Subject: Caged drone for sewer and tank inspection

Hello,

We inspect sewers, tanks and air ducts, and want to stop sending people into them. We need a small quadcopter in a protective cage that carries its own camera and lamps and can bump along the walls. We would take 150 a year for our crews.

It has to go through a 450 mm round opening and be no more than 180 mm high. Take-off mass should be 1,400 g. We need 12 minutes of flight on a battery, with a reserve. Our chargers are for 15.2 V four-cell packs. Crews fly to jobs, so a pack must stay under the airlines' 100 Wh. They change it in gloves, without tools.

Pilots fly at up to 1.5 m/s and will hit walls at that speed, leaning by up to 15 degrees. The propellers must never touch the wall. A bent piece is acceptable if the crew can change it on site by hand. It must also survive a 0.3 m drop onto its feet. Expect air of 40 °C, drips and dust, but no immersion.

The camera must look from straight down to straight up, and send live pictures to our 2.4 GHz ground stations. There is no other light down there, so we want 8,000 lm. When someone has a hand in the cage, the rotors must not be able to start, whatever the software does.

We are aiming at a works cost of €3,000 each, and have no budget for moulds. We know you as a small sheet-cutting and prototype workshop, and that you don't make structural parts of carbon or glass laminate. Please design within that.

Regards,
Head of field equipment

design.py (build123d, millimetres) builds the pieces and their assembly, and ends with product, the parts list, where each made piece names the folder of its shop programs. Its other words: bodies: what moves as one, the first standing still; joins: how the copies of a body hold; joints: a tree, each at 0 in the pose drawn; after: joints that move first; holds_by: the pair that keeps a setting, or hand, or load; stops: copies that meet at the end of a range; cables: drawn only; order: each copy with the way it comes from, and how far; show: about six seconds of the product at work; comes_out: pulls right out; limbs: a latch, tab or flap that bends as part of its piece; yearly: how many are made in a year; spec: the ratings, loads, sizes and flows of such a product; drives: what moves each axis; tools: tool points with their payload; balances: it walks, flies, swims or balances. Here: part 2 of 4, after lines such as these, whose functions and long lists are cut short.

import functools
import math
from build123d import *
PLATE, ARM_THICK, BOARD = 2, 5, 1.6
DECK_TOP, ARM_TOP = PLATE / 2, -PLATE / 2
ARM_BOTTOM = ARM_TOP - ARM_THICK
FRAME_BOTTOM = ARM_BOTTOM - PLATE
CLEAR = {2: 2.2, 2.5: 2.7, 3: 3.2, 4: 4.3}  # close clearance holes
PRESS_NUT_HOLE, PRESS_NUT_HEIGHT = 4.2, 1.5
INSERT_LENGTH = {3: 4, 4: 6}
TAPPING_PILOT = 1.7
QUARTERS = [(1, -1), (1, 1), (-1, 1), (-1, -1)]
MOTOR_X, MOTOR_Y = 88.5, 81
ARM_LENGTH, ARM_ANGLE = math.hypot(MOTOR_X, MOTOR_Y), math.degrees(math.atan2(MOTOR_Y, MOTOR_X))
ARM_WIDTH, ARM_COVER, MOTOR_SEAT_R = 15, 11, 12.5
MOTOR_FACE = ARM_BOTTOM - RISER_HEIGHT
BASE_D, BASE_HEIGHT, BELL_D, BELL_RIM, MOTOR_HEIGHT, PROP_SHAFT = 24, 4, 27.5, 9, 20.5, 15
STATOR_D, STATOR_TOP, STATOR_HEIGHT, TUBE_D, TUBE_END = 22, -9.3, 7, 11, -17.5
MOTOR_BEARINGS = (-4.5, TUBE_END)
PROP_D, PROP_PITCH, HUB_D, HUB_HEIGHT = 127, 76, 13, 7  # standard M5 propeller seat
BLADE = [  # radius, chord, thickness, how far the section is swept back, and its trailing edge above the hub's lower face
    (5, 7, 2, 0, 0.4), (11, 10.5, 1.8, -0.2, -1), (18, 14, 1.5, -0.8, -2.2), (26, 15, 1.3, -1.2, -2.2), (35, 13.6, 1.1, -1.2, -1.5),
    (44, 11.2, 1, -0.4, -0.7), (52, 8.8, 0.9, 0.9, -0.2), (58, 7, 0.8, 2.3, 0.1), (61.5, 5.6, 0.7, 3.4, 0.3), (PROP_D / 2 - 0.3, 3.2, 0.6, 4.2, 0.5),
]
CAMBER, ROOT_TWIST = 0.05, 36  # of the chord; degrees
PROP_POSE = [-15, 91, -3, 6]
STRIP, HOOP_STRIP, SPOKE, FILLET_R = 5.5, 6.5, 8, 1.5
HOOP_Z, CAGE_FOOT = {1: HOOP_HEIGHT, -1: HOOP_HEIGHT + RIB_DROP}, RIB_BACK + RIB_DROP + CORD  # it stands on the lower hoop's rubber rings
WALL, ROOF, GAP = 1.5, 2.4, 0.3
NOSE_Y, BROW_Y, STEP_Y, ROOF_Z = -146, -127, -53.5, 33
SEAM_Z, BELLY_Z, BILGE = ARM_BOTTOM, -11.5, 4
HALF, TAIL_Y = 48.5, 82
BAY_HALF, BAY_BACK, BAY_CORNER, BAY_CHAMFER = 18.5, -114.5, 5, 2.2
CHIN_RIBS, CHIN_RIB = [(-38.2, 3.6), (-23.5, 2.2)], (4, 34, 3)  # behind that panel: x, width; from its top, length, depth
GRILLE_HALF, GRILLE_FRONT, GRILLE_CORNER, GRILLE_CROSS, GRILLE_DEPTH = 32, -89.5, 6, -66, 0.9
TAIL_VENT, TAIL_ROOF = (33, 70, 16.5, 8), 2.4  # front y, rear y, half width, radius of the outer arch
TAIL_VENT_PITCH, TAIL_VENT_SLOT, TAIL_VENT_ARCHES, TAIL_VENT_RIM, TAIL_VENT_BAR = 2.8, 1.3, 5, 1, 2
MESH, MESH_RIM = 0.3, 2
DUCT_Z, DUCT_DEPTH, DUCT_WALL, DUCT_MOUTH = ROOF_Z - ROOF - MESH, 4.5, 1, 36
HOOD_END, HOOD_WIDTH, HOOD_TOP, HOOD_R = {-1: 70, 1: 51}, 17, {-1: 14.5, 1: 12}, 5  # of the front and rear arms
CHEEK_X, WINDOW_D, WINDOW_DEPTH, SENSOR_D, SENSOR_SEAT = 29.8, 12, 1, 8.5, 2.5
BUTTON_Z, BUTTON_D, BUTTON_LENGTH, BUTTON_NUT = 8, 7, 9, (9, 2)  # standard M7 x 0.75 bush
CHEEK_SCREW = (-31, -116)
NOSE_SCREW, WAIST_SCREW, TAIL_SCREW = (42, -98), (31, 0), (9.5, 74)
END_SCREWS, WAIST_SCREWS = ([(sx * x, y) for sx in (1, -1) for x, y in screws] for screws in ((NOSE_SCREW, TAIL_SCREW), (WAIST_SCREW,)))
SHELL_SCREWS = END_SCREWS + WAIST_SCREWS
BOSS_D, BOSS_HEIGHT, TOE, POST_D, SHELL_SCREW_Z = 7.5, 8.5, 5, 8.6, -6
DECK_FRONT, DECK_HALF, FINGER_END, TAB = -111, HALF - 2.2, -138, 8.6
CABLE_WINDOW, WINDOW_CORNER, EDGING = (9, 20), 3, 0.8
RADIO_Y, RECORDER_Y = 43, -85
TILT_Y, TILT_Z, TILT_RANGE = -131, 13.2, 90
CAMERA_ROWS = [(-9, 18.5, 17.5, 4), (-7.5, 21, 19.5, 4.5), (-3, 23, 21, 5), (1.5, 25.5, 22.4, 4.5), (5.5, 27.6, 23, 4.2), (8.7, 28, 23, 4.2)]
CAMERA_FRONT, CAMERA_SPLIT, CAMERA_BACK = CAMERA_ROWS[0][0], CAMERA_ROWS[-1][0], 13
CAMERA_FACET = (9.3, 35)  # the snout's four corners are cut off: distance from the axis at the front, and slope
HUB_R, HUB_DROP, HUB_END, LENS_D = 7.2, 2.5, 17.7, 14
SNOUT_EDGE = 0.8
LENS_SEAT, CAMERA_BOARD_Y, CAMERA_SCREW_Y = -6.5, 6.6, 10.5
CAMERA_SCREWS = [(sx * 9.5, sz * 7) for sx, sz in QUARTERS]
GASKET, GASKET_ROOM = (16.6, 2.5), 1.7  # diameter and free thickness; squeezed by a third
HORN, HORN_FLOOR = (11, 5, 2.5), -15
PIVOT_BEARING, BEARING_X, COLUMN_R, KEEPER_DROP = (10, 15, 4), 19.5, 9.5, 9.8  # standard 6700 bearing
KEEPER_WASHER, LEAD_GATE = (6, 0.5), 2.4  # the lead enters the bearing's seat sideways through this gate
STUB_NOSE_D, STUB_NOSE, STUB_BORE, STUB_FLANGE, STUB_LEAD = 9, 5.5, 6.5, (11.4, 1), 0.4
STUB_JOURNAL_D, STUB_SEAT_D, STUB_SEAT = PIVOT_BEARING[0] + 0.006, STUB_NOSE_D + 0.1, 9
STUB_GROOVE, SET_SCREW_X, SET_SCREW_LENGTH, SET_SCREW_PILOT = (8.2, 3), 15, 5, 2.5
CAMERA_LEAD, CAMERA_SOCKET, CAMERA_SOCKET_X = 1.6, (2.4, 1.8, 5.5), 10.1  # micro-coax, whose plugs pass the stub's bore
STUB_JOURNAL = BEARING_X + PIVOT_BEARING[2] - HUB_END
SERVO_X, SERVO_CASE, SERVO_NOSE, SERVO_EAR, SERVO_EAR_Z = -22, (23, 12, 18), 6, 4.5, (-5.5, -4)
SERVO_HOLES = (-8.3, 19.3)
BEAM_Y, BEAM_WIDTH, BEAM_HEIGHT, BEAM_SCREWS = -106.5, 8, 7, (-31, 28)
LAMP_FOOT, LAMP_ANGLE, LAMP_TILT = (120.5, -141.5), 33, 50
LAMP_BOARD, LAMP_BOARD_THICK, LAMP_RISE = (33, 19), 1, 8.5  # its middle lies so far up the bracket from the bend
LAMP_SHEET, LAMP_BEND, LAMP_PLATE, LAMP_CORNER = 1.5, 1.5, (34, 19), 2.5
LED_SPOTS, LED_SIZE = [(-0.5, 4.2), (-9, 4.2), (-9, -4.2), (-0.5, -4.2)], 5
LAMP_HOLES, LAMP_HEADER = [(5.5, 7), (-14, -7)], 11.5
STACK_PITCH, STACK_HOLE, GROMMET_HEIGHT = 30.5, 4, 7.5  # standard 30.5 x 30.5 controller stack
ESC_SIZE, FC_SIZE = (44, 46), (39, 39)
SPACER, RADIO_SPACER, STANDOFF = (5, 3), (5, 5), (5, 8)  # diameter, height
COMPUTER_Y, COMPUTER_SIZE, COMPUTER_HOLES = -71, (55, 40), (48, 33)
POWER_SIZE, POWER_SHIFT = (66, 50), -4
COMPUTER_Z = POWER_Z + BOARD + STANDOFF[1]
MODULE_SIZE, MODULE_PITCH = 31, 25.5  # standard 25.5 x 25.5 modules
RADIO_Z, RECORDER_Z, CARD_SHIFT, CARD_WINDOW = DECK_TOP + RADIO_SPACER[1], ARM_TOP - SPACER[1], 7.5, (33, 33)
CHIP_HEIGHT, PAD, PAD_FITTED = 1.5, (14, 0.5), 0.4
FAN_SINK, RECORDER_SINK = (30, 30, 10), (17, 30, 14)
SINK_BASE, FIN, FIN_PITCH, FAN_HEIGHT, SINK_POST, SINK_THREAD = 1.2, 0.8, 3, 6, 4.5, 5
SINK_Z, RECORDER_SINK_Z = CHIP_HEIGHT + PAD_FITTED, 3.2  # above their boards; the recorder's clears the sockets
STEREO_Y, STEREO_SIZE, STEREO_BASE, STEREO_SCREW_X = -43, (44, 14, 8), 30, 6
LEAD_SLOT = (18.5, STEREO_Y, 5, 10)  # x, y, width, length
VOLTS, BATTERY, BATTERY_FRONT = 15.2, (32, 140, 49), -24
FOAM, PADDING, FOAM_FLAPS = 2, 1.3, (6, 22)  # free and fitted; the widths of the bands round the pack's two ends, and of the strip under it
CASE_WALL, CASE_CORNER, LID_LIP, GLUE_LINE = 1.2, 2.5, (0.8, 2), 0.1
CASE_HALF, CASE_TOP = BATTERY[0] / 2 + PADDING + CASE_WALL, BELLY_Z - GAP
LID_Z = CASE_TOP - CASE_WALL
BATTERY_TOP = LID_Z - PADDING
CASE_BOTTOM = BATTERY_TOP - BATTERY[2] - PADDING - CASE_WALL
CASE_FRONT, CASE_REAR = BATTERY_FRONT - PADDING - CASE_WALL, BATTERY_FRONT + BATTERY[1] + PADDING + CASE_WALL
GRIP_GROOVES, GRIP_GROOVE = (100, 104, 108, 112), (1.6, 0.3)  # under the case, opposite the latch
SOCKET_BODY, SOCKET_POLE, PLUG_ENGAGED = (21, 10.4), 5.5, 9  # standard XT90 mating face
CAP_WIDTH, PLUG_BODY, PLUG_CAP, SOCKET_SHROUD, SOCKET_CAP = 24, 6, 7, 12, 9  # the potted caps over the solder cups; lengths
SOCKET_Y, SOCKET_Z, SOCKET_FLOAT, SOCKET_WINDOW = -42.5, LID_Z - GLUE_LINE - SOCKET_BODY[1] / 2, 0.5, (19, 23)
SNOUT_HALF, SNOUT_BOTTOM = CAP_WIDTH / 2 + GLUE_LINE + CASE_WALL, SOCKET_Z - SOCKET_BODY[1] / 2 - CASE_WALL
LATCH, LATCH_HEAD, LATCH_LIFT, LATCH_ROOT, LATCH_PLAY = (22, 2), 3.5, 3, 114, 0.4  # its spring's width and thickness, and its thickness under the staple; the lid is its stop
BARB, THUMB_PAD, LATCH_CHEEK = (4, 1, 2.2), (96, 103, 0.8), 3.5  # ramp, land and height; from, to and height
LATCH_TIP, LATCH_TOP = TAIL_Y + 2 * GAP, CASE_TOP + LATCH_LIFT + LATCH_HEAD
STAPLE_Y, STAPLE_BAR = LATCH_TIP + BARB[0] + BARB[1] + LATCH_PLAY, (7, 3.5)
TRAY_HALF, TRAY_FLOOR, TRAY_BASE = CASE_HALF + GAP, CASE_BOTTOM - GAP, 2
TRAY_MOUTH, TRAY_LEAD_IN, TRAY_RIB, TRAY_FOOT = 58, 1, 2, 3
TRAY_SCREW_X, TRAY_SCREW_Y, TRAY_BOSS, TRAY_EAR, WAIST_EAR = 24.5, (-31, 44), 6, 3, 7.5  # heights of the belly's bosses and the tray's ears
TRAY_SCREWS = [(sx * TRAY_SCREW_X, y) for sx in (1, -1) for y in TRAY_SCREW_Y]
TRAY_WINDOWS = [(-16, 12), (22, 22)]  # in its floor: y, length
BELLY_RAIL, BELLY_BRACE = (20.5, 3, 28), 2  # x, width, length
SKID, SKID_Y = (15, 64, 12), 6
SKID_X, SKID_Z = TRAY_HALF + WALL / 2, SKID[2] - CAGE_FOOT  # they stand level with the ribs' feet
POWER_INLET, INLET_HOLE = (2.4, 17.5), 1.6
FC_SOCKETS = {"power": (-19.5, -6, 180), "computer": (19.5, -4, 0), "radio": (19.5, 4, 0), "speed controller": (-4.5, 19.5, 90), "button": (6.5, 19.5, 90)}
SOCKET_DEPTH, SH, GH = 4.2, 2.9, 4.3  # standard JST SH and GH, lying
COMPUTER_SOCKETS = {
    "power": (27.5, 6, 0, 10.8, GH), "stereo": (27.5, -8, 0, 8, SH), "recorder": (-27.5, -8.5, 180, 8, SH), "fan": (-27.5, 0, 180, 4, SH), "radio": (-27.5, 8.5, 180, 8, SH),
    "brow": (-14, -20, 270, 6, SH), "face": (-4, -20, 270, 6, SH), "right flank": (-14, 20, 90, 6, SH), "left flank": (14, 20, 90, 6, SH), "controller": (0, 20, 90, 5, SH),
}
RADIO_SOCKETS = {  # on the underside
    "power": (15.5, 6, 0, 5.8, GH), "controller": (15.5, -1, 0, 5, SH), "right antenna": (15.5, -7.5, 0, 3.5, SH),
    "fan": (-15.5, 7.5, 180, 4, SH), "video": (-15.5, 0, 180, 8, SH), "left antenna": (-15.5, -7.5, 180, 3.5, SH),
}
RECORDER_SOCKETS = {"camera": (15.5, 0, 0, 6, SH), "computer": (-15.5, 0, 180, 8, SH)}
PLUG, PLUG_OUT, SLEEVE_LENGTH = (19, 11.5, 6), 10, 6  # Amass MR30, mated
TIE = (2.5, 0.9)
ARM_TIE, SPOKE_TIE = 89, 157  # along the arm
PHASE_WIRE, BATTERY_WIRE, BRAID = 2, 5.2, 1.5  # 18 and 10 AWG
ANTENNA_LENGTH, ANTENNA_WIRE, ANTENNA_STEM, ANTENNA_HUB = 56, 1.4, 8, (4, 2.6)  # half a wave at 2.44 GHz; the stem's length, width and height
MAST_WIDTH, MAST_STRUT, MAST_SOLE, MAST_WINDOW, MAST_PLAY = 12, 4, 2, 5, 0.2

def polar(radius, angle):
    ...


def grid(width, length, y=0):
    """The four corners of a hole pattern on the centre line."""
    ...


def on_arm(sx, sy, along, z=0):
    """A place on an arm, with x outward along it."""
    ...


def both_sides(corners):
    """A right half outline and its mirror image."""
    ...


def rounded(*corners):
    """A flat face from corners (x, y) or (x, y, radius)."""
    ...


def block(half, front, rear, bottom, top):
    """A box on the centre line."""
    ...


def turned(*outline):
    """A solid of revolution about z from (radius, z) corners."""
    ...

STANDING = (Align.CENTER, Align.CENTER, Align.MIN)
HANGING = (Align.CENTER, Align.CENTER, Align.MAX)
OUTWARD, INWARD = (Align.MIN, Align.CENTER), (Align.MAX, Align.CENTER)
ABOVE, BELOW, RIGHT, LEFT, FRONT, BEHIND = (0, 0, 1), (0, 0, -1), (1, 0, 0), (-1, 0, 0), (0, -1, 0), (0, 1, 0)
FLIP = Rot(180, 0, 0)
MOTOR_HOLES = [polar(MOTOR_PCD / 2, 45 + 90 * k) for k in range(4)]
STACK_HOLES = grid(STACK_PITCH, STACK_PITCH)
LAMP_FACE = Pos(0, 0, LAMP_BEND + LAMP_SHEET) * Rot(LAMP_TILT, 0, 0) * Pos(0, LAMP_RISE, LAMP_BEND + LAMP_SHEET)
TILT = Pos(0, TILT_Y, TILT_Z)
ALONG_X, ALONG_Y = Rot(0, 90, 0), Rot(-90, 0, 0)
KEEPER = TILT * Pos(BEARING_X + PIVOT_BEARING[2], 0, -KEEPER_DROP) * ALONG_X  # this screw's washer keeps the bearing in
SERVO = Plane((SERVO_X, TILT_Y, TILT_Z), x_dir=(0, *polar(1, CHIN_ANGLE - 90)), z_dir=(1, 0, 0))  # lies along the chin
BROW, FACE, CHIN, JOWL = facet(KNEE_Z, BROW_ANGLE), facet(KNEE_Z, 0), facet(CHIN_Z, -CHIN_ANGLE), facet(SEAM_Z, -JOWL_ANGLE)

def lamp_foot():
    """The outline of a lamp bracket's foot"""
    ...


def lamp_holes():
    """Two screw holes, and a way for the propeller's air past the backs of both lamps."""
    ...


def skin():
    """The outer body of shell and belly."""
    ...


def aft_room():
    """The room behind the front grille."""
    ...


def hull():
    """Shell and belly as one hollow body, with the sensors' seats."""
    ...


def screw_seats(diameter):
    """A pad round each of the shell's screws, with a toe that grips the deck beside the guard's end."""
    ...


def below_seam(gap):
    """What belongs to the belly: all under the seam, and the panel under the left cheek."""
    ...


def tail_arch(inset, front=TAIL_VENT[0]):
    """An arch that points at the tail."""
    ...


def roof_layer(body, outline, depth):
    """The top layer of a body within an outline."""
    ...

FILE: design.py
def make_battery_tray():
    # A braced channel that guides the battery's case; in front it has a pocket for the socket and a shelf for the stereo camera
    side, under, front = TRAY_HALF + WALL, TRAY_FLOOR - TRAY_BASE, CASE_FRONT - WALL
    cap, pocket_floor = SOCKET_Y - SOCKET_SHROUD, SOCKET_Z - SOCKET_BODY[1] / 2 - SOCKET_FLOAT
    pocket_front, ears, rear_ear = cap - SOCKET_CAP - SOCKET_FLOAT, BELLY_Z - TRAY_BOSS, TRAY_SCREW_Y[1]
    reach = TRAY_SCREW_X + POST_D / 2
    with BuildPart() as tray:
        add(block(side, front, TRAY_MOUTH, under, BELLY_Z))
        add(block(SNOUT_HALF + GAP + WALL, pocket_front - WALL, front, SNOUT_BOTTOM - GAP - WALL, BELLY_Z))
        add(block(side, STEREO_Y - STEREO_SIZE[1] / 2, front, under, TRAY_FLOOR))
        with BuildSketch(Plane.XY.offset(SKID_Z)):
            with Locations(*both_sides([(SKID_X, SKID_Y)])):
                Rectangle(*SKID[:2])
        extrude(amount=TRAY_FLOOR - SKID_Z)
        # The waist's ears take the frame's own screws; a rib on each side of them runs down to the skids
        with BuildSketch(Plane.XY.offset(BELLY_Z)):
            RectangleRounded(2 * WAIST_SCREW[0] + BOSS_D, POST_D + TRAY_RIB, 1)
        extrude(amount=-WAIST_EAR)
        for y in (way * (POST_D - TRAY_RIB / 2) / 2 for way in (1, -1)):
            with BuildSketch(Plane.XZ.offset(-y)):
                Polygon(*both_sides([(WAIST_SCREW[0] + 2, BELLY_Z - WAIST_EAR), (side + 1, under)]))
            extrude(amount=WALL / 2, both=True)
        with BuildSketch(Plane.XY.offset(ears)):
            with Locations(*[(0, y) for y in TRAY_SCREW_Y]):
                SlotCenterToCenter(2 * TRAY_SCREW_X, POST_D)
            with Locations((0, rear_ear)):
                Rectangle(2 * reach, POST_D + 2 * TRAY_RIB)
        extrude(amount=-TRAY_EAR)
        for y in (rear_ear + way * (POST_D + TRAY_RIB) / 2 for way in (1, -1)):
            with BuildSketch(Plane.XZ.offset(-y)):
                Polygon(*both_sides([(side, BELLY_Z), (reach, ears), (reach, ears - TRAY_EAR), (side + TRAY_FOOT, under)]))
            extrude(amount=TRAY_RIB / 2, both=True)
        with BuildPart(mode=Mode.SUBTRACT):
            add(block(TRAY_HALF, CASE_FRONT, TRAY_MOUTH, TRAY_FLOOR, BELLY_Z))
            add(block(SNOUT_HALF + GAP, SOCKET_Y - 2 * SOCKET_FLOAT, CASE_FRONT, SNOUT_BOTTOM - GAP, BELLY_Z))
            add(block(SOCKET_BODY[0] / 2 + SOCKET_FLOAT, cap, SOCKET_Y, pocket_floor, BELLY_Z))
            add(block(CAP_WIDTH / 2 + SOCKET_FLOAT, pocket_front, cap + GAP, pocket_floor, BELLY_Z))
        mouth = tray.faces().sort_by(Axis.Y)[-1].edges()
        chamfer([edge for edge in mouth if abs(edge.center().X) < TRAY_HALF + 0.1 and TRAY_FLOOR - 0.1 < edge.center().Z < BELLY_Z - 0.1], TRAY_LEAD_IN)
        with Locations(*[(x, y, ears) for x, y in TRAY_SCREWS]):
            Cylinder(1.5 + GAP, TRAY_EAR, align=HANGING, mode=Mode.SUBTRACT)
        with Locations(*[(x, y, BELLY_Z) for x, y in WAIST_SCREWS]):
            Cylinder(1.5 + GAP, WAIST_EAR, align=HANGING, mode=Mode.SUBTRACT)
        with BuildSketch(Plane.XY.offset(TRAY_FLOOR)):
            for y, length in TRAY_WINDOWS:
                with Locations((0, y)):
                    RectangleRounded(SKID[0], length, 5)
            with Locations(*both_sides([(STEREO_BASE / 2, STEREO_Y)])):
                Circle(4 + GAP)
            with Locations(*both_sides([(STEREO_SCREW_X, STEREO_Y)])):
                Circle(1 + GAP)
        extrude(amount=-TRAY_BASE, mode=Mode.SUBTRACT)
    return tray.part


def case_plan(inset=0):
    """The outline of the battery's case, with its snout, drawn in by inset."""
    half, snout, corner = CASE_HALF - inset, SNOUT_HALF - inset, max(CASE_CORNER - inset, 0)
    return rounded(*both_sides([(half, CASE_REAR - inset, corner), (half, CASE_FRONT + inset, corner), (snout, CASE_FRONT + inset), (snout, SOCKET_Y + GAP + inset, 0 if inset else 1)]))


def make_battery_case():
    # A tub for the pack; its snout holds the plug by the shoulders of its cap
    cap, plug_floor = SOCKET_Y + PLUG_BODY, SNOUT_BOTTOM + CASE_WALL
    with BuildPart() as case:
        extrude(Pos(0, 0, LID_Z) * case_plan(), LID_Z - CASE_BOTTOM, dir=BELOW)
        add(block(CASE_HALF, SOCKET_Y, CASE_FRONT, CASE_BOTTOM, SNOUT_BOTTOM), mode=Mode.SUBTRACT)
        chamfer(case.faces().sort_by(Axis.Z)[0].edges(), CASE_WALL)
        with BuildPart(mode=Mode.SUBTRACT):
            with BuildSketch(Plane.XY.offset(LID_Z)):
                with Locations((0, (CASE_FRONT + CASE_REAR) / 2)):
                    RectangleRounded(2 * (CASE_HALF - CASE_WALL), CASE_REAR - CASE_FRONT - 2 * CASE_WALL, CASE_CORNER - CASE_WALL)
            extrude(amount=CASE_BOTTOM + CASE_WALL - LID_Z)
            add(block(SOCKET_BODY[0] / 2 + GLUE_LINE, SOCKET_Y, BATTERY_FRONT, plug_floor, LID_Z))
            add(block(SNOUT_HALF - CASE_WALL, cap - GLUE_LINE, cap + PLUG_CAP + GLUE_LINE, plug_floor, LID_Z))
        with Locations(*[(0, y, CASE_BOTTOM) for y in GRIP_GROOVES]):
            Box(BATTERY[0] - 8, *GRIP_GROOVE, align=STANDING, mode=Mode.SUBTRACT)
    return case.part


def make_battery_lid():
    # Its lip locates it in the case; its sprung latch catches behind the belly's staple, and a thumb frees it
    (width, thick), (ramp, land, barb), (pad_front, pad_rear, pad) = LATCH, BARB, THUMB_PAD
    hook, under, head, lip = LATCH_TIP + ramp + land, LATCH_TOP - thick, LATCH_TOP - LATCH_HEAD, CASE_HALF - CASE_WALL - GLUE_LINE
    with BuildPart() as lid:
        extrude(Pos(0, 0, LID_Z) * case_plan(), CASE_WALL, dir=ABOVE)
        chamfer(lid.faces().sort_by(Axis.Z)[-1].edges().sort_by(Axis.Y)[0], CASE_WALL / 2)
        with BuildSketch(Plane.XY.offset(LID_Z)):
            with Locations((0, (CASE_FRONT + CASE_REAR) / 2)):
                length = CASE_REAR - CASE_FRONT - 2 * (CASE_WALL + GLUE_LINE)
                RectangleRounded(2 * lip, length, CASE_CORNER - CASE_WALL)
                Rectangle(2 * (lip - LID_LIP[0]), length - 2 * LID_LIP[0], mode=Mode.SUBTRACT)
                Rectangle(FOAM_FLAPS[1] + 1, length, mode=Mode.SUBTRACT)
        extrude(amount=-LID_LIP[1])
        with BuildSketch(Plane.YZ):  # the root, and two cheeks that brace it and shield the latch
            Polygon((pad_front, CASE_TOP), (CASE_REAR, CASE_TOP), (CASE_REAR, LATCH_TOP), (pad_rear, LATCH_TOP))
        extrude(amount=width / 2 + 1 + LATCH_CHEEK, both=True)
        add(block(width / 2 + 1, pad_front, LATCH_ROOT, CASE_TOP, LATCH_TOP), mode=Mode.SUBTRACT)
        with BuildSketch(Plane.YZ):
            add(rounded(
                (LATCH_ROOT, under), (pad_rear, under), (STAPLE_Y + STAPLE_BAR[0] / 2, head), (LATCH_TIP, head),
                (LATCH_TIP, LATCH_TOP - GAP), (hook - land, LATCH_TOP + barb), (hook, LATCH_TOP + barb), (hook, LATCH_TOP),
                (pad_front, LATCH_TOP), (pad_front + pad, LATCH_TOP + pad), (pad_rear - pad, LATCH_TOP + pad), (pad_rear, LATCH_TOP), (LATCH_ROOT, LATCH_TOP)))
        extrude(amount=width / 2, both=True)
    return lid.part


def staple():
    """The catch of the battery's latch, behind the belly's tail; its bar has a lead-in, and its cheeks run through the shell's notches to the tail posts."""
    inner, (length, height), bar = LATCH[0] / 2 + 1, STAPLE_BAR, LATCH_TOP + GAP
    end, top, front = STAPLE_Y + length, bar + height, TAIL_SCREW[1] - TOE
    with BuildPart() as catch:
        with BuildSketch(Plane.YZ):
            Polygon((front, BELLY_Z), (STAPLE_Y, BELLY_Z), (end, bar - 2), (end, top), (front, top))
        extrude(amount=inner + LATCH_CHEEK, both=True)
        with BuildSketch(Plane.YZ):
            Polygon(
                (TAIL_Y, BELLY_Z + 1), (TAIL_Y - 2, BELLY_Z), (end, BELLY_Z), (end, bar + 1), (end - 2, bar), (STAPLE_Y, bar), (STAPLE_Y, top),
                (front, top), (front, BELLY_Z), (TAIL_SCREW[1], BELLY_Z), (TAIL_SCREW[1], SEAM_Z), (TAIL_Y, SEAM_Z))
        extrude(amount=inner, both=True, mode=Mode.SUBTRACT)
    return catch.part


def make_belly():
    # Lower shell and roof of the battery's tray; its two rails bear on the centre plate
    rail_x, *rail = BELLY_RAIL
    with BuildPart() as posts:
        extrude(Pos(0, 0, ARM_TOP) * screw_seats(POST_D), ARM_TOP - BELLY_Z - 0.5, dir=BELOW)
        with Locations(*[(x, y, BELLY_Z + 0.5) for x, y in TRAY_SCREWS if y > 0]):
            Cylinder(POST_D / 2, SEAM_Z - BELLY_Z, align=STANDING)
        add(skin(), mode=Mode.INTERSECT)
        with Locations((0, 0, SEAM_Z)):  # above the seam they stand clear of the shell's wall
            Box(2 * HALF, 4 * TAIL_Y, ARM_THICK, align=STANDING, mode=Mode.SUBTRACT)
        extrude(Pos(0, 0, ARM_TOP) * screw_seats(POST_D), ARM_THICK, dir=BELOW)
    with BuildPart() as ribs:
        start, length, depth = CHIN_RIB
        for x, width in CHIN_RIBS:
            with Locations(CHIN.location * Pos(x, -start - length / 2, GAP - WALL)):
                Box(width, length, depth, align=HANGING)
        split(bisect_by=Plane.XY.offset(BELLY_Z + 0.5))
    with BuildPart() as belly:
        add(hull())
        add(below_seam(GAP), mode=Mode.INTERSECT)
        add([posts.part, ribs.part])
        add(staple())
        with Locations(*both_sides([(rail_x, 0, FRAME_BOTTOM)])):
            Box(*rail, FRAME_BOTTOM - BELLY_Z - 0.5, align=HANGING)
        with BuildSketch(Plane.XY.offset(ARM_TOP)):  # a triangle of ribs under the deck braces the tray's rear bosses
            corner = (TRAY_SCREW_X - BELLY_BRACE, TRAY_SCREW_Y[1])
            with Locations((0, corner[1])):
                SlotCenterToCenter(2 * corner[0], 2 * BELLY_BRACE)
            for sx in 1, -1:
                SlotArc(Edge.make_line((sx * corner[0], corner[1]), (sx * (TAIL_SCREW[0] + BELLY_BRACE), TAIL_SCREW[1] - TOE)), BELLY_BRACE)
        extrude(amount=BELLY_Z + 0.5 - ARM_TOP)
        for x, y in TRAY_SCREWS:
            with Locations((x, y, BELLY_Z - TRAY_BOSS)):
                Cylinder(BOSS_D / 2, TRAY_BOSS + (BILGE if y > 0 else 1), align=STANDING)
                Cylinder(2, INSERT_LENGTH[3] + 2, align=STANDING, mode=Mode.SUBTRACT)
        with Locations(*[(x, y, SHELL_SCREW_Z) for x, y in SHELL_SCREWS]):
            Hole(1.5 + GAP, 6)
        with Locations(*[(x, y, SHELL_SCREW_Z) for x, y in END_SCREWS]):
            Cylinder(3.2, 6, align=HANGING, mode=Mode.SUBTRACT)
        with BuildSketch(Plane.XY.offset(BELLY_Z)):
            with Locations((0, SOCKET_Y - SOCKET_SHROUD)):  # for the socket's leads; the socket itself passes when it is turned on its side
                RectangleRounded(*SOCKET_WINDOW, 2)
            with Locations(*both_sides([LEAD_SLOT[:2]])):
                RectangleRounded(*LEAD_SLOT[2:], 2)
            with Locations((0, RECORDER_Y)):  # for the recorder's sink and a finger at its card, with air outlets beside it
                RectangleRounded(*CARD_WINDOW, 1)
                with GridLocations(54, 5, 2, 7):
                    SlotOverall(15, 2.5)
        extrude(amount=WALL + 0.1, mode=Mode.SUBTRACT)
    return belly.part


def make_front_mesh():
    # Keeps drips and dust off the boards
    with BuildPart() as mesh:
        Box(2 * (GRILLE_HALF + MESH_RIM), STEP_Y - GAP - GRILLE_FRONT + MESH_RIM, MESH, align=(Align.CENTER, Align.MIN, Align.MAX))
    return mesh.part

def make_fan_duct():
    # A shallow pan through which the computer's fan draws outside air from the whole grille. It sits on the fan's corners, and the shell keeps it there
    half, front, rear = GRILLE_HALF + MESH_RIM, GRILLE_FRONT - MESH_RIM, STEP_Y - GAP
    fan, seat = FAN_SINK[0] + GAP, COMPUTER_Z + BOARD + SINK_Z + FAN_SINK[2] - DUCT_Z
    with BuildPart() as duct:
        add(block(half, front, rear, -DUCT_DEPTH, 0))
        add(block(GRILLE_HALF, GRILLE_FRONT, rear - DUCT_WALL, DUCT_WALL - DUCT_DEPTH, 0), mode=Mode.SUBTRACT)
        with Locations((0, COMPUTER_Y, seat)):
            Box(fan + 2 * DUCT_WALL, fan + 2 * DUCT_WALL, DUCT_WALL, align=STANDING)
            Box(fan + 2 * DUCT_WALL, fan + 2 * DUCT_WALL, FAN_HEIGHT / 2, align=HANGING)
            Box(fan, fan, FAN_HEIGHT / 2, align=HANGING, mode=Mode.SUBTRACT)
        with BuildSketch(Plane.XY.offset(seat)):
            with Locations((0, COMPUTER_Y)):
                Rectangle(fan + 2 * DUCT_WALL, fan + 2 * DUCT_WALL)
                Circle(DUCT_MOUTH / 2, mode=Mode.INTERSECT)
        extrude(amount=DUCT_WALL, mode=Mode.SUBTRACT)
    return duct.part


def make_tail_mesh():
    # Keeps drips and dust off the radio
    return roof_layer(aft_room(), tail_arch(-TAIL_VENT_RIM, TAIL_VENT[0] - MESH_RIM), MESH)


# Camera and its tilt drive

def camera_rows(inset=0, rows=CAMERA_ROWS):
    sections = []
    for y, width, height, radius in rows:
        with BuildSketch(Plane.XZ.offset(-y)) as outline:
            RectangleRounded(width - 2 * inset, height - 2 * inset, radius - inset)
        sections.append(outline.sketch.face())
    return sections


def make_camera_housing():
    """Snout with two hubs: the left one is slotted for the servo's horn, the right one bored for the stub and its set screw."""
    with BuildPart() as housing:
        loft(camera_rows())
        for angle in range(45, 360, 90):
            split(bisect_by=Plane(Rot(0, angle, 0) * Pos(0, CAMERA_FRONT, CAMERA_FACET[0]) * Rot(CAMERA_FACET[1], 0, 0)), keep=Keep.BOTTOM)
        chamfer(housing.faces().sort_by(Axis.Y)[0].edges(), SNOUT_EDGE)
        with BuildSketch(Plane.YZ):
            with Locations((0, -HUB_DROP / 2)):
                SlotCenterToCenter(HUB_DROP, 2 * HUB_R, rotation=90)
        extrude(amount=HUB_END, both=True)
        chamfer(housing.edges().filter_by(lambda edge: abs(edge.center().X) > HUB_END - 0.1), 0.4)
        loft(camera_rows(WALL, [(LENS_SEAT, 21.4, 19.9, 9), *CAMERA_ROWS[2:], (CAMERA_SPLIT + 1, *CAMERA_ROWS[-1][1:])]), mode=Mode.SUBTRACT)
        with Locations(*[Pos(x, CAMERA_BOARD_Y, z) * ALONG_Y for x, z in CAMERA_SCREWS]):
            Cylinder(2.5, 7.5, align=HANGING)
            Hole(TAPPING_PILOT / 2, 6.5)
        with Locations(Pos(0, CAMERA_FRONT, 0) * ALONG_Y):
            Hole(LENS_D / 2 + GAP, 3)
        with Locations(Pos(HUB_END, 0, 0) * ALONG_X):
            CounterSinkHole(STUB_SEAT_D / 2, STUB_SEAT_D / 2 + 0.3, STUB_SEAT, 90)
        with Locations((SET_SCREW_X, 0, 0)):
            Cylinder(SET_SCREW_PILOT / 2, HUB_R + HUB_DROP + 1, align=HANGING, mode=Mode.SUBTRACT)
        with Locations((HORN_FLOOR, 0, 0)):
            Box(4, HORN[0] + GAP, HORN[1] + GAP, align=(Align.MAX, Align.CENTER, Align.CENTER), mode=Mode.SUBTRACT)
    return housing.part


def make_camera_cover():
    # Presses the sensor board on its bosses; its rim stays clear of the housing's, and a bead of silicone closes the gap
    rim = [(CAMERA_SPLIT + GAP, *CAMERA_ROWS[-1][1:])]
    with BuildPart() as cover:
        extrude(camera_rows(0, rim)[0], CAMERA_BACK - CAMERA_SPLIT - GAP, dir=(0, 1, 0))
        fillet(cover.faces().sort_by(Axis.Y)[-1].edges(), 3.8)
        extrude(camera_rows(WALL + GAP, rim)[0], CAMERA_SPLIT + GAP - CAMERA_BOARD_Y - BOARD, dir=(0, -1, 0))
        with Locations((0, CAMERA_BACK - WALL, 0)):
            Box(12, 5, 15, align=(Align.CENTER, Align.MAX, Align.CENTER), mode=Mode.SUBTRACT)
        with Locations(*[Pos(x, CAMERA_SCREW_Y, z) * ALONG_Y for x, z in CAMERA_SCREWS]):
            Hole(1.3, 5)
            Cylinder(2.4, 5, align=STANDING, mode=Mode.SUBTRACT)
    return cover.part


def make_pivot_stub():
    # Hollow idle pivot that carries the camera's lead; it draws out with its bearing
    nose_r, journal_r, flange_r, end = STUB_NOSE_D / 2, STUB_JOURNAL_D / 2, STUB_FLANGE[0] / 2, STUB_JOURNAL + STUB_FLANGE[1]
    with BuildPart() as stub:
        with BuildSketch(Plane.XZ):
            Polygon(
                (STUB_BORE / 2, -STUB_NOSE), (nose_r - STUB_LEAD, -STUB_NOSE), (nose_r, STUB_LEAD - STUB_NOSE), (nose_r, 0),
                (journal_r - STUB_LEAD / 2, 0), (journal_r, STUB_LEAD / 2), (journal_r, STUB_JOURNAL), (flange_r, STUB_JOURNAL), (flange_r, end), (STUB_BORE / 2, end),
            )
            with Locations((STUB_GROOVE[0] / 2, SET_SCREW_X - HUB_END)):
                Rectangle(1, STUB_GROOVE[1], align=OUTWARD, mode=Mode.SUBTRACT)
        revolve(axis=Axis.Z)
    return stub.part


def make_tilt_bracket():
    # Carries the servo and the bearing on the deck; its tower takes the cheek's screw
    at = lambda x, y: tuple(SERVO.from_local_coords((x, y)))[1:]
    front, back, top = BEAM_Y - BEAM_WIDTH / 2, BEAM_Y + BEAM_WIDTH / 2, DECK_TOP + BEAM_HEIGHT
    first, last, half = -SERVO_NOSE - SERVO_EAR, SERVO_CASE[0] - SERVO_NOSE + SERVO_EAR, SERVO_CASE[1] / 2
    inside, ears, outside = BAY_HALF + WALL + GAP, SERVO_X + SERVO_EAR_Z[1], BEARING_X + PIVOT_BEARING[2]
    with BuildPart() as left:
        with BuildSketch(Plane.YZ.offset(-BAY_HALF)) as column:
            with Locations((TILT_Y, TILT_Z)):
                Circle(COLUMN_R)
                Rectangle(2 * COLUMN_R, TILT_Z - SEAM_Z - GAP, align=(Align.CENTER, Align.MAX))
        extrude(amount=SERVO_X + BAY_HALF)
        split(bisect_by=CHIN.offset(-WALL - GAP), keep=Keep.BOTTOM)
    with BuildPart() as bracket:
        with Locations((BEAM_SCREWS[0] - 4.5, BEAM_Y, DECK_TOP)):
            Box(BEAM_SCREWS[1] - BEAM_SCREWS[0] + 9, BEAM_WIDTH, BEAM_HEIGHT, align=(Align.MIN, Align.CENTER, Align.MIN))
        with BuildSketch(Plane.YZ.offset(inside)):
            Polygon((TILT_Y, DECK_TOP), (back, DECK_TOP), (back, top), (TILT_Y, TILT_Z + COLUMN_R - 1))
        extrude(amount=outside - inside)
        with BuildSketch(Plane.YZ.offset(BAY_HALF)):
            add(column.sketch_local)
        extrude(amount=outside - BAY_HALF)
        with BuildSketch(Plane.YZ.offset(ears)):
            Polygon(at(first, -half), at(last, -half), at(last, half), (DECK_FRONT - 1, DECK_TOP), (back, DECK_TOP), (back, top), (front, 22), at(first, half))
        extrude(amount=-inside - ears)
        add(left.part)
        with BuildSketch(Plane.YZ.offset(ears)):
            y, roof = CHEEK_SCREW[1], ROOF_Z - ROOF
            Polygon((front, DECK_TOP), (back, DECK_TOP), (back, top), (y + 4.5, roof), (y - 4.5, roof), (y - 4.5, 20), (front, top - 2))
        extrude(amount=BEAM_SCREWS[0] - 4.5 - ears)
        with Locations(SERVO.location):
            with Locations((SERVO_CASE[0] / 2 - SERVO_NOSE, -1, 0.2)):
                Box(SERVO_CASE[0] + 2 * GAP, SERVO_CASE[1] + 2 + 2 * GAP, 10, align=HANGING, mode=Mode.SUBTRACT)
            Cylinder(6.9, 8, align=STANDING, mode=Mode.SUBTRACT)
            with Locations(*[(x, 0, SERVO_EAR_Z[1]) for x in SERVO_HOLES]):
                Cylinder(TAPPING_PILOT / 2, 8, align=STANDING, mode=Mode.SUBTRACT)
        with Locations(TILT * Pos(outside, 0, 0) * ALONG_X):
            CounterSinkHole(PIVOT_BEARING[1] / 2, PIVOT_BEARING[1] / 2 + 0.4, PIVOT_BEARING[2], 90)
            Hole(PIVOT_BEARING[1] / 2 - 0.7, 8)
        with BuildSketch(Plane.YZ.offset(BAY_HALF)):  # the lead's gate, with a flared mouth
            with Locations((TILT_Y, TILT_Z)):
                edge = [(0, LEAD_GATE / 2), (1 - COLUMN_R, LEAD_GATE / 2), (-COLUMN_R, LEAD_GATE / 2 + 0.6)]
                add(rounded(*edge, *[(y, -z) for y, z in reversed(edge)]))
        extrude(amount=outside - BAY_HALF, mode=Mode.SUBTRACT)
        with Locations(KEEPER):
            Hole(TAPPING_PILOT / 2, 8)
        with Locations(*[(x, BEAM_Y, DECK_TOP) for x in BEAM_SCREWS]):
            Cylinder(2, INSERT_LENGTH[3] + 1.5, align=STANDING, mode=Mode.SUBTRACT)
        with Locations((*CHEEK_SCREW, ROOF_Z - ROOF)):
            Hole(2.5, INSERT_LENGTH[4] + 1.5)
    return bracket.part


# Lamps and boards

LAMP_TAPS = [LAMP_FACE * Pos(way * u, way * v) for u, v in LAMP_HOLES for way in (1, -1)]


def make_lamp_bracket():
    """A plate that leans back over its foot, and holds and cools a lamp board on thermal paste; it is tapped for the board either way round.

    Two stand foot to foot on the guard, with two screws through all three.
    """
    width, length = LAMP_PLATE
    with BuildPart() as bracket:
        extrude(lamp_foot() - lamp_holes(), LAMP_SHEET, dir=ABOVE)
        revolve(bracket.faces().sort_by(Axis.Y)[0], Axis((0, 0, LAMP_BEND + LAMP_SHEET), LEFT), 180 - LAMP_TILT)
        with BuildSketch(Plane(LAMP_FACE)):
            add(rounded(*both_sides([(width / 2, -LAMP_RISE), (width / 2, length - LAMP_RISE, LAMP_CORNER)])))
        extrude(amount=-LAMP_SHEET)
        with Locations(*LAMP_TAPS):
            Hole(1, LAMP_SHEET)
    return bracket.part


def bare_board(size, holes, diameter, radius=2, shift=0, thick=BOARD):
    with BuildPart() as board:
        with BuildSketch():
            with Locations((0, shift)):
                RectangleRounded(*size, radius)
        extrude(amount=thick)
        with Locations(*holes):
            Hole(diameter / 2)
    return board.part


def make_lamp_board():
    return bare_board(LAMP_BOARD, LAMP_HOLES, CLEAR[2], 1, thick=LAMP_BOARD_THICK)


def make_power_board():
    # Fuse, two 5 V converters and four constant-current lamp drivers
    with BuildPart() as board:
        add(bare_board(POWER_SIZE, grid(*COMPUTER_HOLES), CLEAR[2.5], 2, POWER_SHIFT))
        with Locations(*both_sides([POWER_INLET])):
            Hole(INLET_HOLE / 2)
    return board.part


def make_flight_controller():
    # Processor, inertial sensor, barometer, its own converter and the motors' safety gate
    return bare_board(FC_SIZE, STACK_HOLES, STACK_HOLE, 3)


# Bought units

def make_motor_base():
    with BuildPart() as base:
        add(turned((0, 0), (BASE_D / 2 - 1, 0), (BASE_D / 2, -2), (BASE_D / 2, -BASE_HEIGHT), (TUBE_D / 2, -BASE_HEIGHT), (TUBE_D / 2, TUBE_END), (0, TUBE_END)))
        Hole(3.75)
        with Locations((0, 0, MOTOR_BEARINGS[0])):
            Cylinder(4.5, 5, align=STANDING, mode=Mode.SUBTRACT)
        with Locations((0, 0, MOTOR_BEARINGS[1])):
            Cylinder(4.5, 4, align=STANDING, mode=Mode.SUBTRACT)
        with Locations(*MOTOR_HOLES):
            Hole(1.5, BASE_HEIGHT)
    return base.part


def make_motor_winding():
    """Twelve wound teeth."""
    with BuildPart() as winding:
        with BuildSketch(Plane.XY.offset(STATOR_TOP)):
            Circle(STATOR_D / 2)
            with PolarLocations(7, 12, 15):
                Rectangle(5, 1, align=OUTWARD, mode=Mode.SUBTRACT)
        extrude(amount=-STATOR_HEIGHT)
        for k in range(12):
            with BuildSketch(Plane.YZ.rotated((0, 0, 30 * k)).offset(6.6)):
                with Locations((0, STATOR_TOP - STATOR_HEIGHT / 2 + 0.8)):
                    SlotOverall(STATOR_HEIGHT + 4.2, 3.3, rotation=90)
            extrude(amount=4)
        Hole(TUBE_D / 2)
    return winding.part


def make_motor_bell():
    """Bell with fourteen magnets, the shaft and its end screw."""
    r, floor, end = BELL_D / 2, 2 - MOTOR_HEIGHT, -MOTOR_HEIGHT - PROP_SHAFT
    with BuildPart() as bell:
        add(turned(
            (0, 1.5), (2.7, 1.5), (2.7, -0.45), (1.98, -0.45), (1.98, TUBE_END - 0.05), (2.7, TUBE_END - 0.05), (2.7, floor), (r - 2, floor), (r - 1, floor + 1.5),
            (r - 1, -BELL_RIM), (r, -BELL_RIM), (r, floor + 1.3), (r - 0.9, floor - 0.7), (r - 3, -MOTOR_HEIGHT), (2.5, -MOTOR_HEIGHT), (2.5, end + 0.5), (2, end), (0, end),
        ))
        with BuildSketch(Plane.XY.offset(STATOR_TOP)):
            with PolarLocations(STATOR_D / 2 + 0.25, 14):
                Rectangle(1.8, 4, align=OUTWARD)
        extrude(amount=-STATOR_HEIGHT)
        with Locations((0, 0, floor - 1)):
            with PolarLocations(8.8, 7):
                Cylinder(2.2, 3, mode=Mode.SUBTRACT)
    return bell.part


def aerofoil(chord, thick):
    """A cambered section whose trailing edge lies at the origin and whose round nose points along x."""
    along = [0.03, 0.25, 0.5, 0.72, 0.9]
    side = lambda way: [(chord * t, 4 * CAMBER * chord * t * (1 - t) + way * thick * (0.15 + 0.9 * t * math.sqrt(1 - t))) for t in along]
    points = [(0, 0), *side(-1), (chord, 0), *reversed(side(1))]
    steps = [0, 0.06, 0.2, 0.45, 0.68, 0.87, 1]
    return Face(Wire([Edge.make_spline(points, periodic=True, parameters=[*steps, *[2 - t for t in reversed(steps[:-1])]])]))


def make_propeller(hand):
    """Three swept, cambered blades, suction side up; hand 1 turns anticlockwise."""
    sections = []
    for radius, chord, thick, sweep_back, rise in BLADE:
        twist = min(math.degrees(math.atan(PROP_PITCH / (2 * math.pi * radius))), ROOT_TWIST)
        trailing = Pos(-sweep_back - polar(chord / 2, twist)[0], rise - HUB_HEIGHT / 2) * Rot(0, 0, twist)
        sections.append(Plane.YZ.offset(radius) * (trailing * aerofoil(chord, thick)))
    with BuildPart() as blade:
        loft(sections)
        if hand < 0:
            mirror(about=Plane.XZ, mode=Mode.REPLACE)
    with BuildPart() as propeller:
        Cylinder(HUB_D / 2, HUB_HEIGHT)
        with PolarLocations(0, 3):
            add(blade.part)
        Hole(2.525)
    return propeller.part


def make_servo_case():
    length, width, height = SERVO_CASE
    with BuildPart() as case:
        with Locations((length / 2 - SERVO_NOSE, 0, 0)):
            Box(length, width, height, align=HANGING)
            with Locations((0, 0, SERVO_EAR_Z[1])):
                Box(length + 2 * SERVO_EAR, width, SERVO_EAR_Z[1] - SERVO_EAR_Z[0], align=HANGING)
        Cylinder(5.5, 2.5, align=STANDING)
        with Locations((0, 0, 2.5)):
            Hole(2.43, 5)
        with Locations(*[(x, 0) for x in SERVO_HOLES]):
            Hole(1.15)
    return case.part


def make_servo_output():
    """Splined shaft with its two-armed horn."""
    top = HORN_FLOOR - SERVO_X
    with BuildPart() as output:
        with Locations((0, 0, top)):
            Cylinder(2.4, top + 2.45, align=HANGING)
            Box(HORN[1], HORN[0], HORN[2], align=HANGING)
        chamfer(output.faces().sort_by(Axis.Z)[-1].edges(), 0.4)
    return output.part


def make_camera_module():
    """Sensor board with its M12 lens; the lead plugs in beside the lens."""
    r, front, holder, shoulder = LENS_D / 2, CAMERA_FRONT + 0.2, GASKET[0] / 2, LENS_SEAT + GASKET_ROOM
    with BuildPart() as module:
        with Locations(ALONG_Y):
            add(turned((0, front + 0.1), (2, front + 0.4), (3.6, front + 1.2), (4.2, front + 0.6), (5, front + 0.6), (5.8, front), (r, front), (r, shoulder), (holder, shoulder), (holder, CAMERA_BOARD_Y), (0, CAMERA_BOARD_Y)))
        with BuildSketch(Plane.XZ.offset(-CAMERA_BOARD_Y)):
            RectangleRounded(24, 19, 2.5)
            with Locations(*CAMERA_SCREWS):
                Circle(1.15, mode=Mode.SUBTRACT)
        extrude(amount=-BOARD)
        with Locations((CAMERA_SOCKET_X, CAMERA_BOARD_Y, 0)):
            Box(*CAMERA_SOCKET, align=(Align.CENTER, Align.MAX, Align.CENTER))
        with Locations((0, CAMERA_BOARD_Y + BOARD + 1, 0)):
            Box(10, 2, 12)
    return module.part


def make_range_sensor():
    """Round optics on a small board; z = 0 is the shell's outer face."""
    r = SENSOR_D / 2
    with BuildPart() as sensor:
        add(turned((0, -1.4), (0.9, -1.4), (0.9, -0.3), (r - 0.5, -0.3), (r, -0.8), (r, -SENSOR_SEAT), (0, -SENSOR_SEAT)))
        with Locations((0, 0, -SENSOR_SEAT)):
            Box(9.6, 9.6, 1.8, align=HANGING)
    return sensor.part


def make_stereo_camera():
    """It stands on z = 0 and looks down; its two sockets are on top."""
    with BuildPart() as camera:
        Box(*STEREO_SIZE, align=STANDING)
        with Locations(*both_sides([(STEREO_BASE / 2, 0)])):
            Cylinder(4, 2, align=HANGING)
        with Locations(*both_sides([(LEAD_SLOT[0], 0, STEREO_SIZE[2])])):
            Box(SH, 8, SOCKET_DEPTH, align=STANDING)
        with Locations(*[Pos(x, 0) * FLIP for x in (STEREO_SCREW_X, -STEREO_SCREW_X)]):
            Hole(1, 4.5)
    return camera.part


def module(size, holes, diameter, parts, sockets=(), under=False):
    """A bought board with its larger parts (x, y, width, length, height) on top, and its sockets on top or under it."""
    with BuildPart() as board:
        add(bare_board(size, holes, diameter))
        for x, y, width, length, height in parts:
            with Locations((x, y, BOARD)):
                Box(width, length, height, align=STANDING)
        for x, y, angle, width, height in sockets:
            with Locations(Pos(x, y, -height / 2 if under else BOARD + height / 2) * Rot(0, 0, angle)):
                Box(SOCKET_DEPTH, width, height, align=(*INWARD, Align.CENTER))
    return board.part


def make_speed_controller():
    """Four-channel controller with its switches, signal socket and input capacitor."""
    switches = [(sx * x, y, 3.3, 3.3, 1) for sx in (1, -1) for x in (6, 10.5, 15) for y in (-8, -3, 3, 8)]
    with BuildPart() as controller:
        add(module(ESC_SIZE, STACK_HOLES, STACK_HOLE, [*switches, (FC_SOCKETS["speed controller"][0], ESC_SIZE[1] / 2 - 4, 10, 4, SH)]))
        with Locations(Pos(0, 0.5 - ESC_SIZE[1] / 2, BOARD / 2) * Rot(90, 0, 0)):
            Cylinder(4, 12, align=STANDING)
    return controller.part


def make_computer():
    parts = [(0, 0, 15, 15, CHIP_HEIGHT), (15, 0, 10, 14, 1), (-15, 0, 11, 13, 1)]
    return module(COMPUTER_SIZE, grid(*COMPUTER_HOLES), CLEAR[2.5], parts, COMPUTER_SOCKETS.values())


def make_radio():
    return module((MODULE_SIZE, MODULE_SIZE), grid(MODULE_PITCH, MODULE_PITCH), CLEAR[2], [(0, 0, 16, 20, CHIP_HEIGHT)], RADIO_SOCKETS.values(), under=True)


def make_recorder():
    parts = [(0, CARD_SHIFT, 14, 14, 1.8), (0, -CARD_SHIFT, PAD[0], PAD[0], CHIP_HEIGHT)]
    return module((MODULE_SIZE, MODULE_SIZE), grid(MODULE_PITCH, MODULE_PITCH), CLEAR[2], parts, RECORDER_SOCKETS.values())


def heat_sink(width, length, height):
    """A catalogue comb, with its fins along y."""
    fins = round(width / FIN_PITCH)
    with BuildPart() as sink:
        Box(width, length, SINK_BASE, align=STANDING)
        with GridLocations((width - FIN) / (fins - 1), 1, fins, 1):
            Box(FIN, length, height, align=STANDING)
    return sink.part


def fan_sink(width, length, height):
    """A catalogue comb with a fan on it."""
    with BuildPart() as cooler:
        with Locations((0, 0, height)):
            Box(width, length, FAN_HEIGHT, align=HANGING)
            Hole(width / 2 - 1)
            Cylinder(width / 4, FAN_HEIGHT, align=HANGING)
        with Locations((0, 0, height - FAN_HEIGHT / 2)):
            with PolarLocations(0.33 * width, 7):
                Box(width / 4.5, width / 4.5, 0.6, rotation=(35, 0, 0))
        add(heat_sink(width, length, height - FAN_HEIGHT))
    return cooler.part


def make_computer_sink():
    """Its four legs stand on the board's holes, and set the pad's squeeze."""
    holes = grid(*COMPUTER_HOLES)
    with BuildPart() as sink:
        with Locations((0, 0, SINK_Z)):
            add(fan_sink(*FAN_SINK))
        with BuildSketch(Plane.XY.offset(SINK_Z)):
            for sx, sy in QUARTERS:
                SlotArc(Edge.make_line((sx * 12, sy * 10), (sx * COMPUTER_HOLES[0] / 2, sy * COMPUTER_HOLES[1] / 2)), STANDOFF[0])
        extrude(amount=SINK_BASE)
        with Locations(*holes):
            Cylinder(SINK_POST / 2, SINK_Z, align=STANDING)
            Hole(CLEAR[2.5] / 2, SINK_Z + SINK_BASE)
    return sink.part


def on_posts(sink):
    """A sink on the four tapped posts of a 25.5 module."""
    with BuildPart() as cooler:
        add(sink)
        with Locations(*grid(MODULE_PITCH, MODULE_PITCH)):
            Cylinder(SINK_POST / 2 - 0.1, SINK_THREAD, align=STANDING)
            Cylinder(1, SINK_THREAD, align=STANDING, mode=Mode.SUBTRACT)
    return cooler.part


def make_radio_sink():
    return on_posts(Pos(0, 0, SINK_Z) * fan_sink(*FAN_SINK))


def make_recorder_sink():
    """Fins over the chip, and two legs that leave the card's holder free."""
    length, width, _ = RECORDER_SINK
    with BuildPart() as sink:
        with Locations(Pos(0, (length - width) / 2, RECORDER_SINK_Z) * Rot(0, 0, 90)):
            add(heat_sink(*RECORDER_SINK))
        with Locations(*both_sides([(MODULE_PITCH / 2, 0, RECORDER_SINK_Z)])):
            Box(SINK_POST, width, SINK_BASE, align=STANDING)
        with Locations((0, -CARD_SHIFT, SINK_Z)):
            Box(PAD[0], PAD[0], RECORDER_SINK_Z - SINK_Z, align=STANDING)
    return on_posts(sink.part)


def make_thermal_pad():
    with BuildPart() as pad:
        Box(PAD[0], PAD[0], PAD[1], align=STANDING)
    return pad.part


def make_grommet():
    neck, low, high = STACK_HOLE / 2, (GROMMET_HEIGHT - BOARD) / 2, (GROMMET_HEIGHT + BOARD) / 2
    return turned((1.5, 0), (2.7, 0), (2.7, low), (neck, low), (neck, high), (2.7, high), (2.7, GROMMET_HEIGHT), (1.5, GROMMET_HEIGHT))


def make_led():
    with BuildPart() as led:
        Box(LED_SIZE, LED_SIZE, 0.7, align=STANDING)
        Cylinder(LED_SIZE / 2 - 0.3, 0.9, align=STANDING)
    return led.part


def make_lamp_header():
    """JST PH, four poles, lying; the mouth looks along x."""
    with BuildPart() as header:
        Box(7, 11.9, 5.5, align=STANDING)
        with Locations((1, 0, 0.6)):
            Box(5, 9.9, 4.4, align=STANDING, mode=Mode.SUBTRACT)
        with Locations((-4.8, 0, 0)):
            with GridLocations(1, 2, 1, 4):
                Box(2.6, 0.6, 0.8, align=STANDING)
    return header.part


def make_lamp_plug():
    with BuildPart() as plug:
        with Locations((1, 0, 0.6)):
            Box(5, 9.9, 4.4, align=STANDING)
        with Locations((5, 0, 0.5)):
            Box(3, 10.6, 4.6, align=STANDING)
    return plug.part


def make_motor_plug():
    """A mated pair; it ends at x = 0."""
    with BuildPart() as plug:
        with BuildSketch(Plane.YZ):
            RectangleRounded(*PLUG[1:], 2, align=(Align.CENTER, Align.MIN))
        extrude(amount=-PLUG[0])
    return plug.part


def make_plug_sleeve():
    """Heat-shrink sleeve over the plug's solder cups."""
    with BuildPart() as sleeve:
        for inset, mode in (0, Mode.ADD), (0.6, Mode.SUBTRACT):
            for x, width, height in (0, PLUG[1] - 0.5, PLUG[2] - 0.4), (SLEEVE_LENGTH, 9, 4.2):
                with BuildSketch(Plane.YZ.offset(x)):
                    with Locations((0, PLUG[2] / 2)):
                        RectangleRounded(width - 2 * inset, height - 2 * inset, 1.9 - inset)
            loft(mode=mode)
    return sleeve.part


def cable_tie(*inside):
    """A tie drawn round a right half outline (across, height), with its head at the second corner."""
    loop = rounded(*both_sides([(y, z, 0.05) for y, z in inside]))
    band = offset(loop, TIE[1]) - loop
    with BuildPart() as tie:
        extrude(Plane.YZ * band, TIE[0] / 2, both=True)
        with Locations((0, inside[1][0] + 2.3, inside[1][1] + 0.5)):
            Box(4.4, 4, 4.4)
    return tie.part


def make_plug_tie():
    """It bears on the arm's corners and on the plug's two shoulders."""
    top = DECK_TOP + PLUG[2]
    return cable_tie((ARM_WIDTH / 2, ARM_BOTTOM), (ARM_WIDTH / 2, ARM_TOP), (PLUG[1] / 2 - 0.25, top - 0.9), (2, top + 2.2))


def make_arm_tie():
    return cable_tie((ARM_WIDTH / 2, ARM_BOTTOM), (ARM_WIDTH / 2, DECK_TOP + 2), (2.5, DECK_TOP + 7))


def make_mast_tie():
    """It draws the mast's saddle onto a rear arm, and the motor's leads onto the saddle."""
    top = DECK_TOP + MAST_SOLE
    return cable_tie((ARM_WIDTH / 2, ARM_BOTTOM), (ARM_WIDTH / 2, top), (2.5, top + PHASE_WIRE))


def make_spoke_tie():
    return cable_tie((SPOKE / 2, ARM_TOP), (SPOKE / 2, DECK_TOP + 1), (2, DECK_TOP + 2.6))


def make_antenna():
    """T-shaped dipole; its stem lies along -x, and goes into the mast's socket until the wires meet its mouth."""
    with BuildPart() as antenna:
        with Locations((-ANTENNA_STEM, 0, 0)):
            Box(ANTENNA_STEM + 2, *ANTENNA_HUB, align=(*OUTWARD, Align.CENTER))
        Cylinder(ANTENNA_WIRE / 2, ANTENNA_LENGTH, rotation=(90, 0, 0))
    return antenna.part

def make_battery_socket():
    """XT90 socket; its mouth lies at y = 0 and looks aft, and the leads leave the top of its potted cap."""
    width, height = SOCKET_BODY
    with BuildPart() as socket:
        with BuildSketch(Plane.XZ):
            RectangleRounded(width, height, 1.5)
        extrude(amount=SOCKET_SHROUD)
        add(block(CAP_WIDTH / 2, -SOCKET_SHROUD - SOCKET_CAP, -SOCKET_SHROUD, -height / 2, BELLY_Z - SOCKET_FLOAT - SOCKET_Z))
        Box(width - 2, PLUG_ENGAGED + GAP, height - 2, align=(Align.CENTER, Align.MAX, Align.CENTER), mode=Mode.SUBTRACT)
        chamfer(socket.faces().sort_by(Axis.Y)[-1].inner_wires()[0].edges(), 0.4)
    return socket.part


def make_battery_plug():
    """XT90 plug with its potted cap; its chamfered nose centres the socket."""
    width, height = SOCKET_BODY
    with BuildPart() as plug:
        Box(width - 2, PLUG_ENGAGED, height - 2, align=(Align.CENTER, Align.MAX, Align.CENTER))
        chamfer(plug.faces().sort_by(Axis.Y)[0].edges(), 1)
        with BuildSketch(Plane.XZ):
            RectangleRounded(width, height, 1.5)
        extrude(amount=-PLUG_BODY)
        add(block(CAP_WIDTH / 2, PLUG_BODY, PLUG_BODY + PLUG_CAP, -height / 2, height / 2))
    return plug.part


def make_battery():
    with BuildPart() as battery:
        Box(*BATTERY, align=(Align.CENTER, Align.MIN, Align.MAX))
        fillet(battery.edges().filter_by(Axis.Y), 3)
    return battery.part


def make_battery_pad():
    """A strip of foam with flaps, which wrap the pack only at its ends, where the case is stiff; it leaves the cells room to swell, and the way to the plug open."""
    (width, length, height), (side, end) = BATTERY, FOAM_FLAPS
    with BuildPart() as pad:
        add(block(width / 2 + FOAM, 0, length, -height - FOAM, FOAM))
        fillet(pad.edges().filter_by(Axis.Y), 3 + FOAM)
        add(block(width, side, length - side, -height - FOAM, FOAM), mode=Mode.SUBTRACT)
        add(block(end / 2, -FOAM, length + FOAM, -height - FOAM, 0))
        add(block(end / 2, -FOAM, 0, SNOUT_BOTTOM - BATTERY_TOP, 0), mode=Mode.SUBTRACT)
        add(make_battery(), mode=Mode.SUBTRACT)
    return pad.part


def make_window_grommet():
    """Keeps the leads off the edge of a window in the deck."""
    with BuildPart() as grommet:
        for grown, half, mode in (1.2, DECK_TOP + EDGING, Mode.ADD), (2, DECK_TOP, Mode.SUBTRACT), (0, DECK_TOP, Mode.ADD), (-EDGING, PLATE, Mode.SUBTRACT):
            with BuildSketch():
                RectangleRounded(*[side + 2 * grown for side in CABLE_WINDOW], WINDOW_CORNER + grown)
            extrude(amount=half, both=True, mode=mode)
    return grommet.part


def make_lead_grommet():
    """Slit, so that it goes onto the finished lead; it is pushed into the stub's bore."""
    bore, plug, head = CAMERA_LEAD / 2, STUB_BORE / 2 + 0.1, STUB_BORE / 2 + 1
    with BuildPart() as grommet:
        add(turned((bore, -4), (plug - 0.5, -4), (plug, -3.5), (plug, 0), (head, 0), (head, 1), (bore, 1)))
        Box(head, 0.1, 8, align=(*OUTWARD, Align.CENTER), mode=Mode.SUBTRACT)
    return grommet.part


def make_foot():
    with BuildPart() as foot:
        Box(*SKID, align=HANGING)
    return foot.part


def make_button():
    return turned((0, -BUTTON_LENGTH), (BUTTON_D / 2, -BUTTON_LENGTH), (BUTTON_D / 2, 0), (4.5, 0), (4.5, 1), (2.5, 1), (2.5, 2.5), (0, 2.5))


# Standard parts

def make_button_screw(d, length):
    head, height = 1.9 * d, 0.55 * d
    with BuildPart() as screw:
        with BuildSketch(Plane.XZ):
            with BuildLine():
                Polyline((0.4 * d, height), (0, height), (0, -length), (d / 2, -length), (d / 2, 0), (head / 2, 0), (head / 2, 0.08 * d))
                RadiusArc((head / 2, 0.08 * d), (0.4 * d, height), -head / 2)
            make_face()
        revolve(axis=Axis.Z)
        with BuildSketch(Plane.XY.offset(height)):
            RegularPolygon(0.32 * d, 6, major_radius=False)
        extrude(amount=-0.35 * d, mode=Mode.SUBTRACT)
    return screw.part


def make_cap_screw(d, length):
    """M2 or M2.5."""
    with BuildPart() as screw:
        Cylinder(d / 2, length, align=HANGING)
        Cylinder(0.7 * d + 0.5, d, align=STANDING)
        with BuildSketch(Plane.XY.offset(d)):
            RegularPolygon((d - 0.5) / 2, 6, major_radius=False)
        extrude(amount=-0.55 * d, mode=Mode.SUBTRACT)
    return screw.part


def make_pan_screw():
    """M4 x 8, with a cross recess."""
    with BuildPart() as screw:
        Cylinder(4, 3.1, align=STANDING)
        fillet(screw.edges().sort_by(Axis.Z)[-1], 1.6)
        Cylinder(2, 8, align=HANGING)
        with Locations((0, 0, 3.1)):
            with PolarLocations(0, 2, angular_range=180):
                Box(4.4, 1, 1.8, align=HANGING, mode=Mode.SUBTRACT)
    return screw.part


def make_set_screw():
    """M3 x 5, flat point."""
    with BuildPart() as screw:
        add(turned((0, 0), (1.5, 0), (1.5, 0.5 - SET_SCREW_LENGTH), (1, -SET_SCREW_LENGTH), (0, -SET_SCREW_LENGTH)))
        with BuildSketch():
            RegularPolygon(0.75, 6, major_radius=False)
        extrude(amount=-2, mode=Mode.SUBTRACT)
    return screw.part


def make_tapping_screw(length):
    """2.2 mm."""
    return turned((0, -length), (0.2, -length), (1.1, 1.76 - length), (1.1, 0), (2.1, 0), (2.1, 1.06), (1.4, 1.83), (0, 1.83))


def make_nut(d, flats, height, collar=0):
    with BuildPart() as nut:
        with BuildSketch():
            RegularPolygon(flats / 2, 6, major_radius=False)
        extrude(amount=height)
        if collar:
            Cylinder(0.46 * flats, height + collar, align=STANDING)
        Hole(d / 2)
    return nut.part


def tube(size, bore):
    """A spacer, a standoff, a washer, a gasket or a bearing's ring."""
    with BuildPart() as part:
        Cylinder(size[0] / 2, size[1], align=STANDING)
        Hole(bore / 2)
    return part.part


def make_press_nut():
    return turned((1.5, -0.9), (PRESS_NUT_HOLE / 2, -0.9), (PRESS_NUT_HOLE / 2, 0), (3.15, 0), (3.15, PRESS_NUT_HEIGHT), (1.5, PRESS_NUT_HEIGHT))


def make_insert(d):
    return turned((d / 2, 0), (d / 2, -INSERT_LENGTH[d]), (d / 2 + 0.5, -INSERT_LENGTH[d]), (d / 2 + 0.5, 0))


# Where the copies stand

UP = Pos(0, 0, CAGE_FOOT)


def at(points, z, turn=Rot(0, 0, 0)):
    return [Pos(x, y, z) * turn for x, y in points]


def tie_places(along):
    """One tie on each arm, its head toward the tail."""
    return [on_arm(sx, sy, along(sy)) * Rot(0, 0, 90 - 90 * sx) for sx, sy in QUARTERS]


MOTORS = [on_arm(*quarter, ARM_LENGTH, MOTOR_FACE) for quarter in QUARTERS]
PROPELLERS = [Pos(sx * MOTOR_X, sy * MOTOR_Y, MOTOR_FACE - MOTOR_HEIGHT - HUB_HEIGHT / 2) * Rot(0, 0, angle) for (sx, sy), angle in zip(QUARTERS, PROP_POSE)]
PLUGS = [on_arm(sx, sy, HOOD_END[sy] + PLUG_OUT, DECK_TOP) for sx, sy in QUARTERS]
ARM_TIES = tie_places(lambda sy: ARM_TIE)
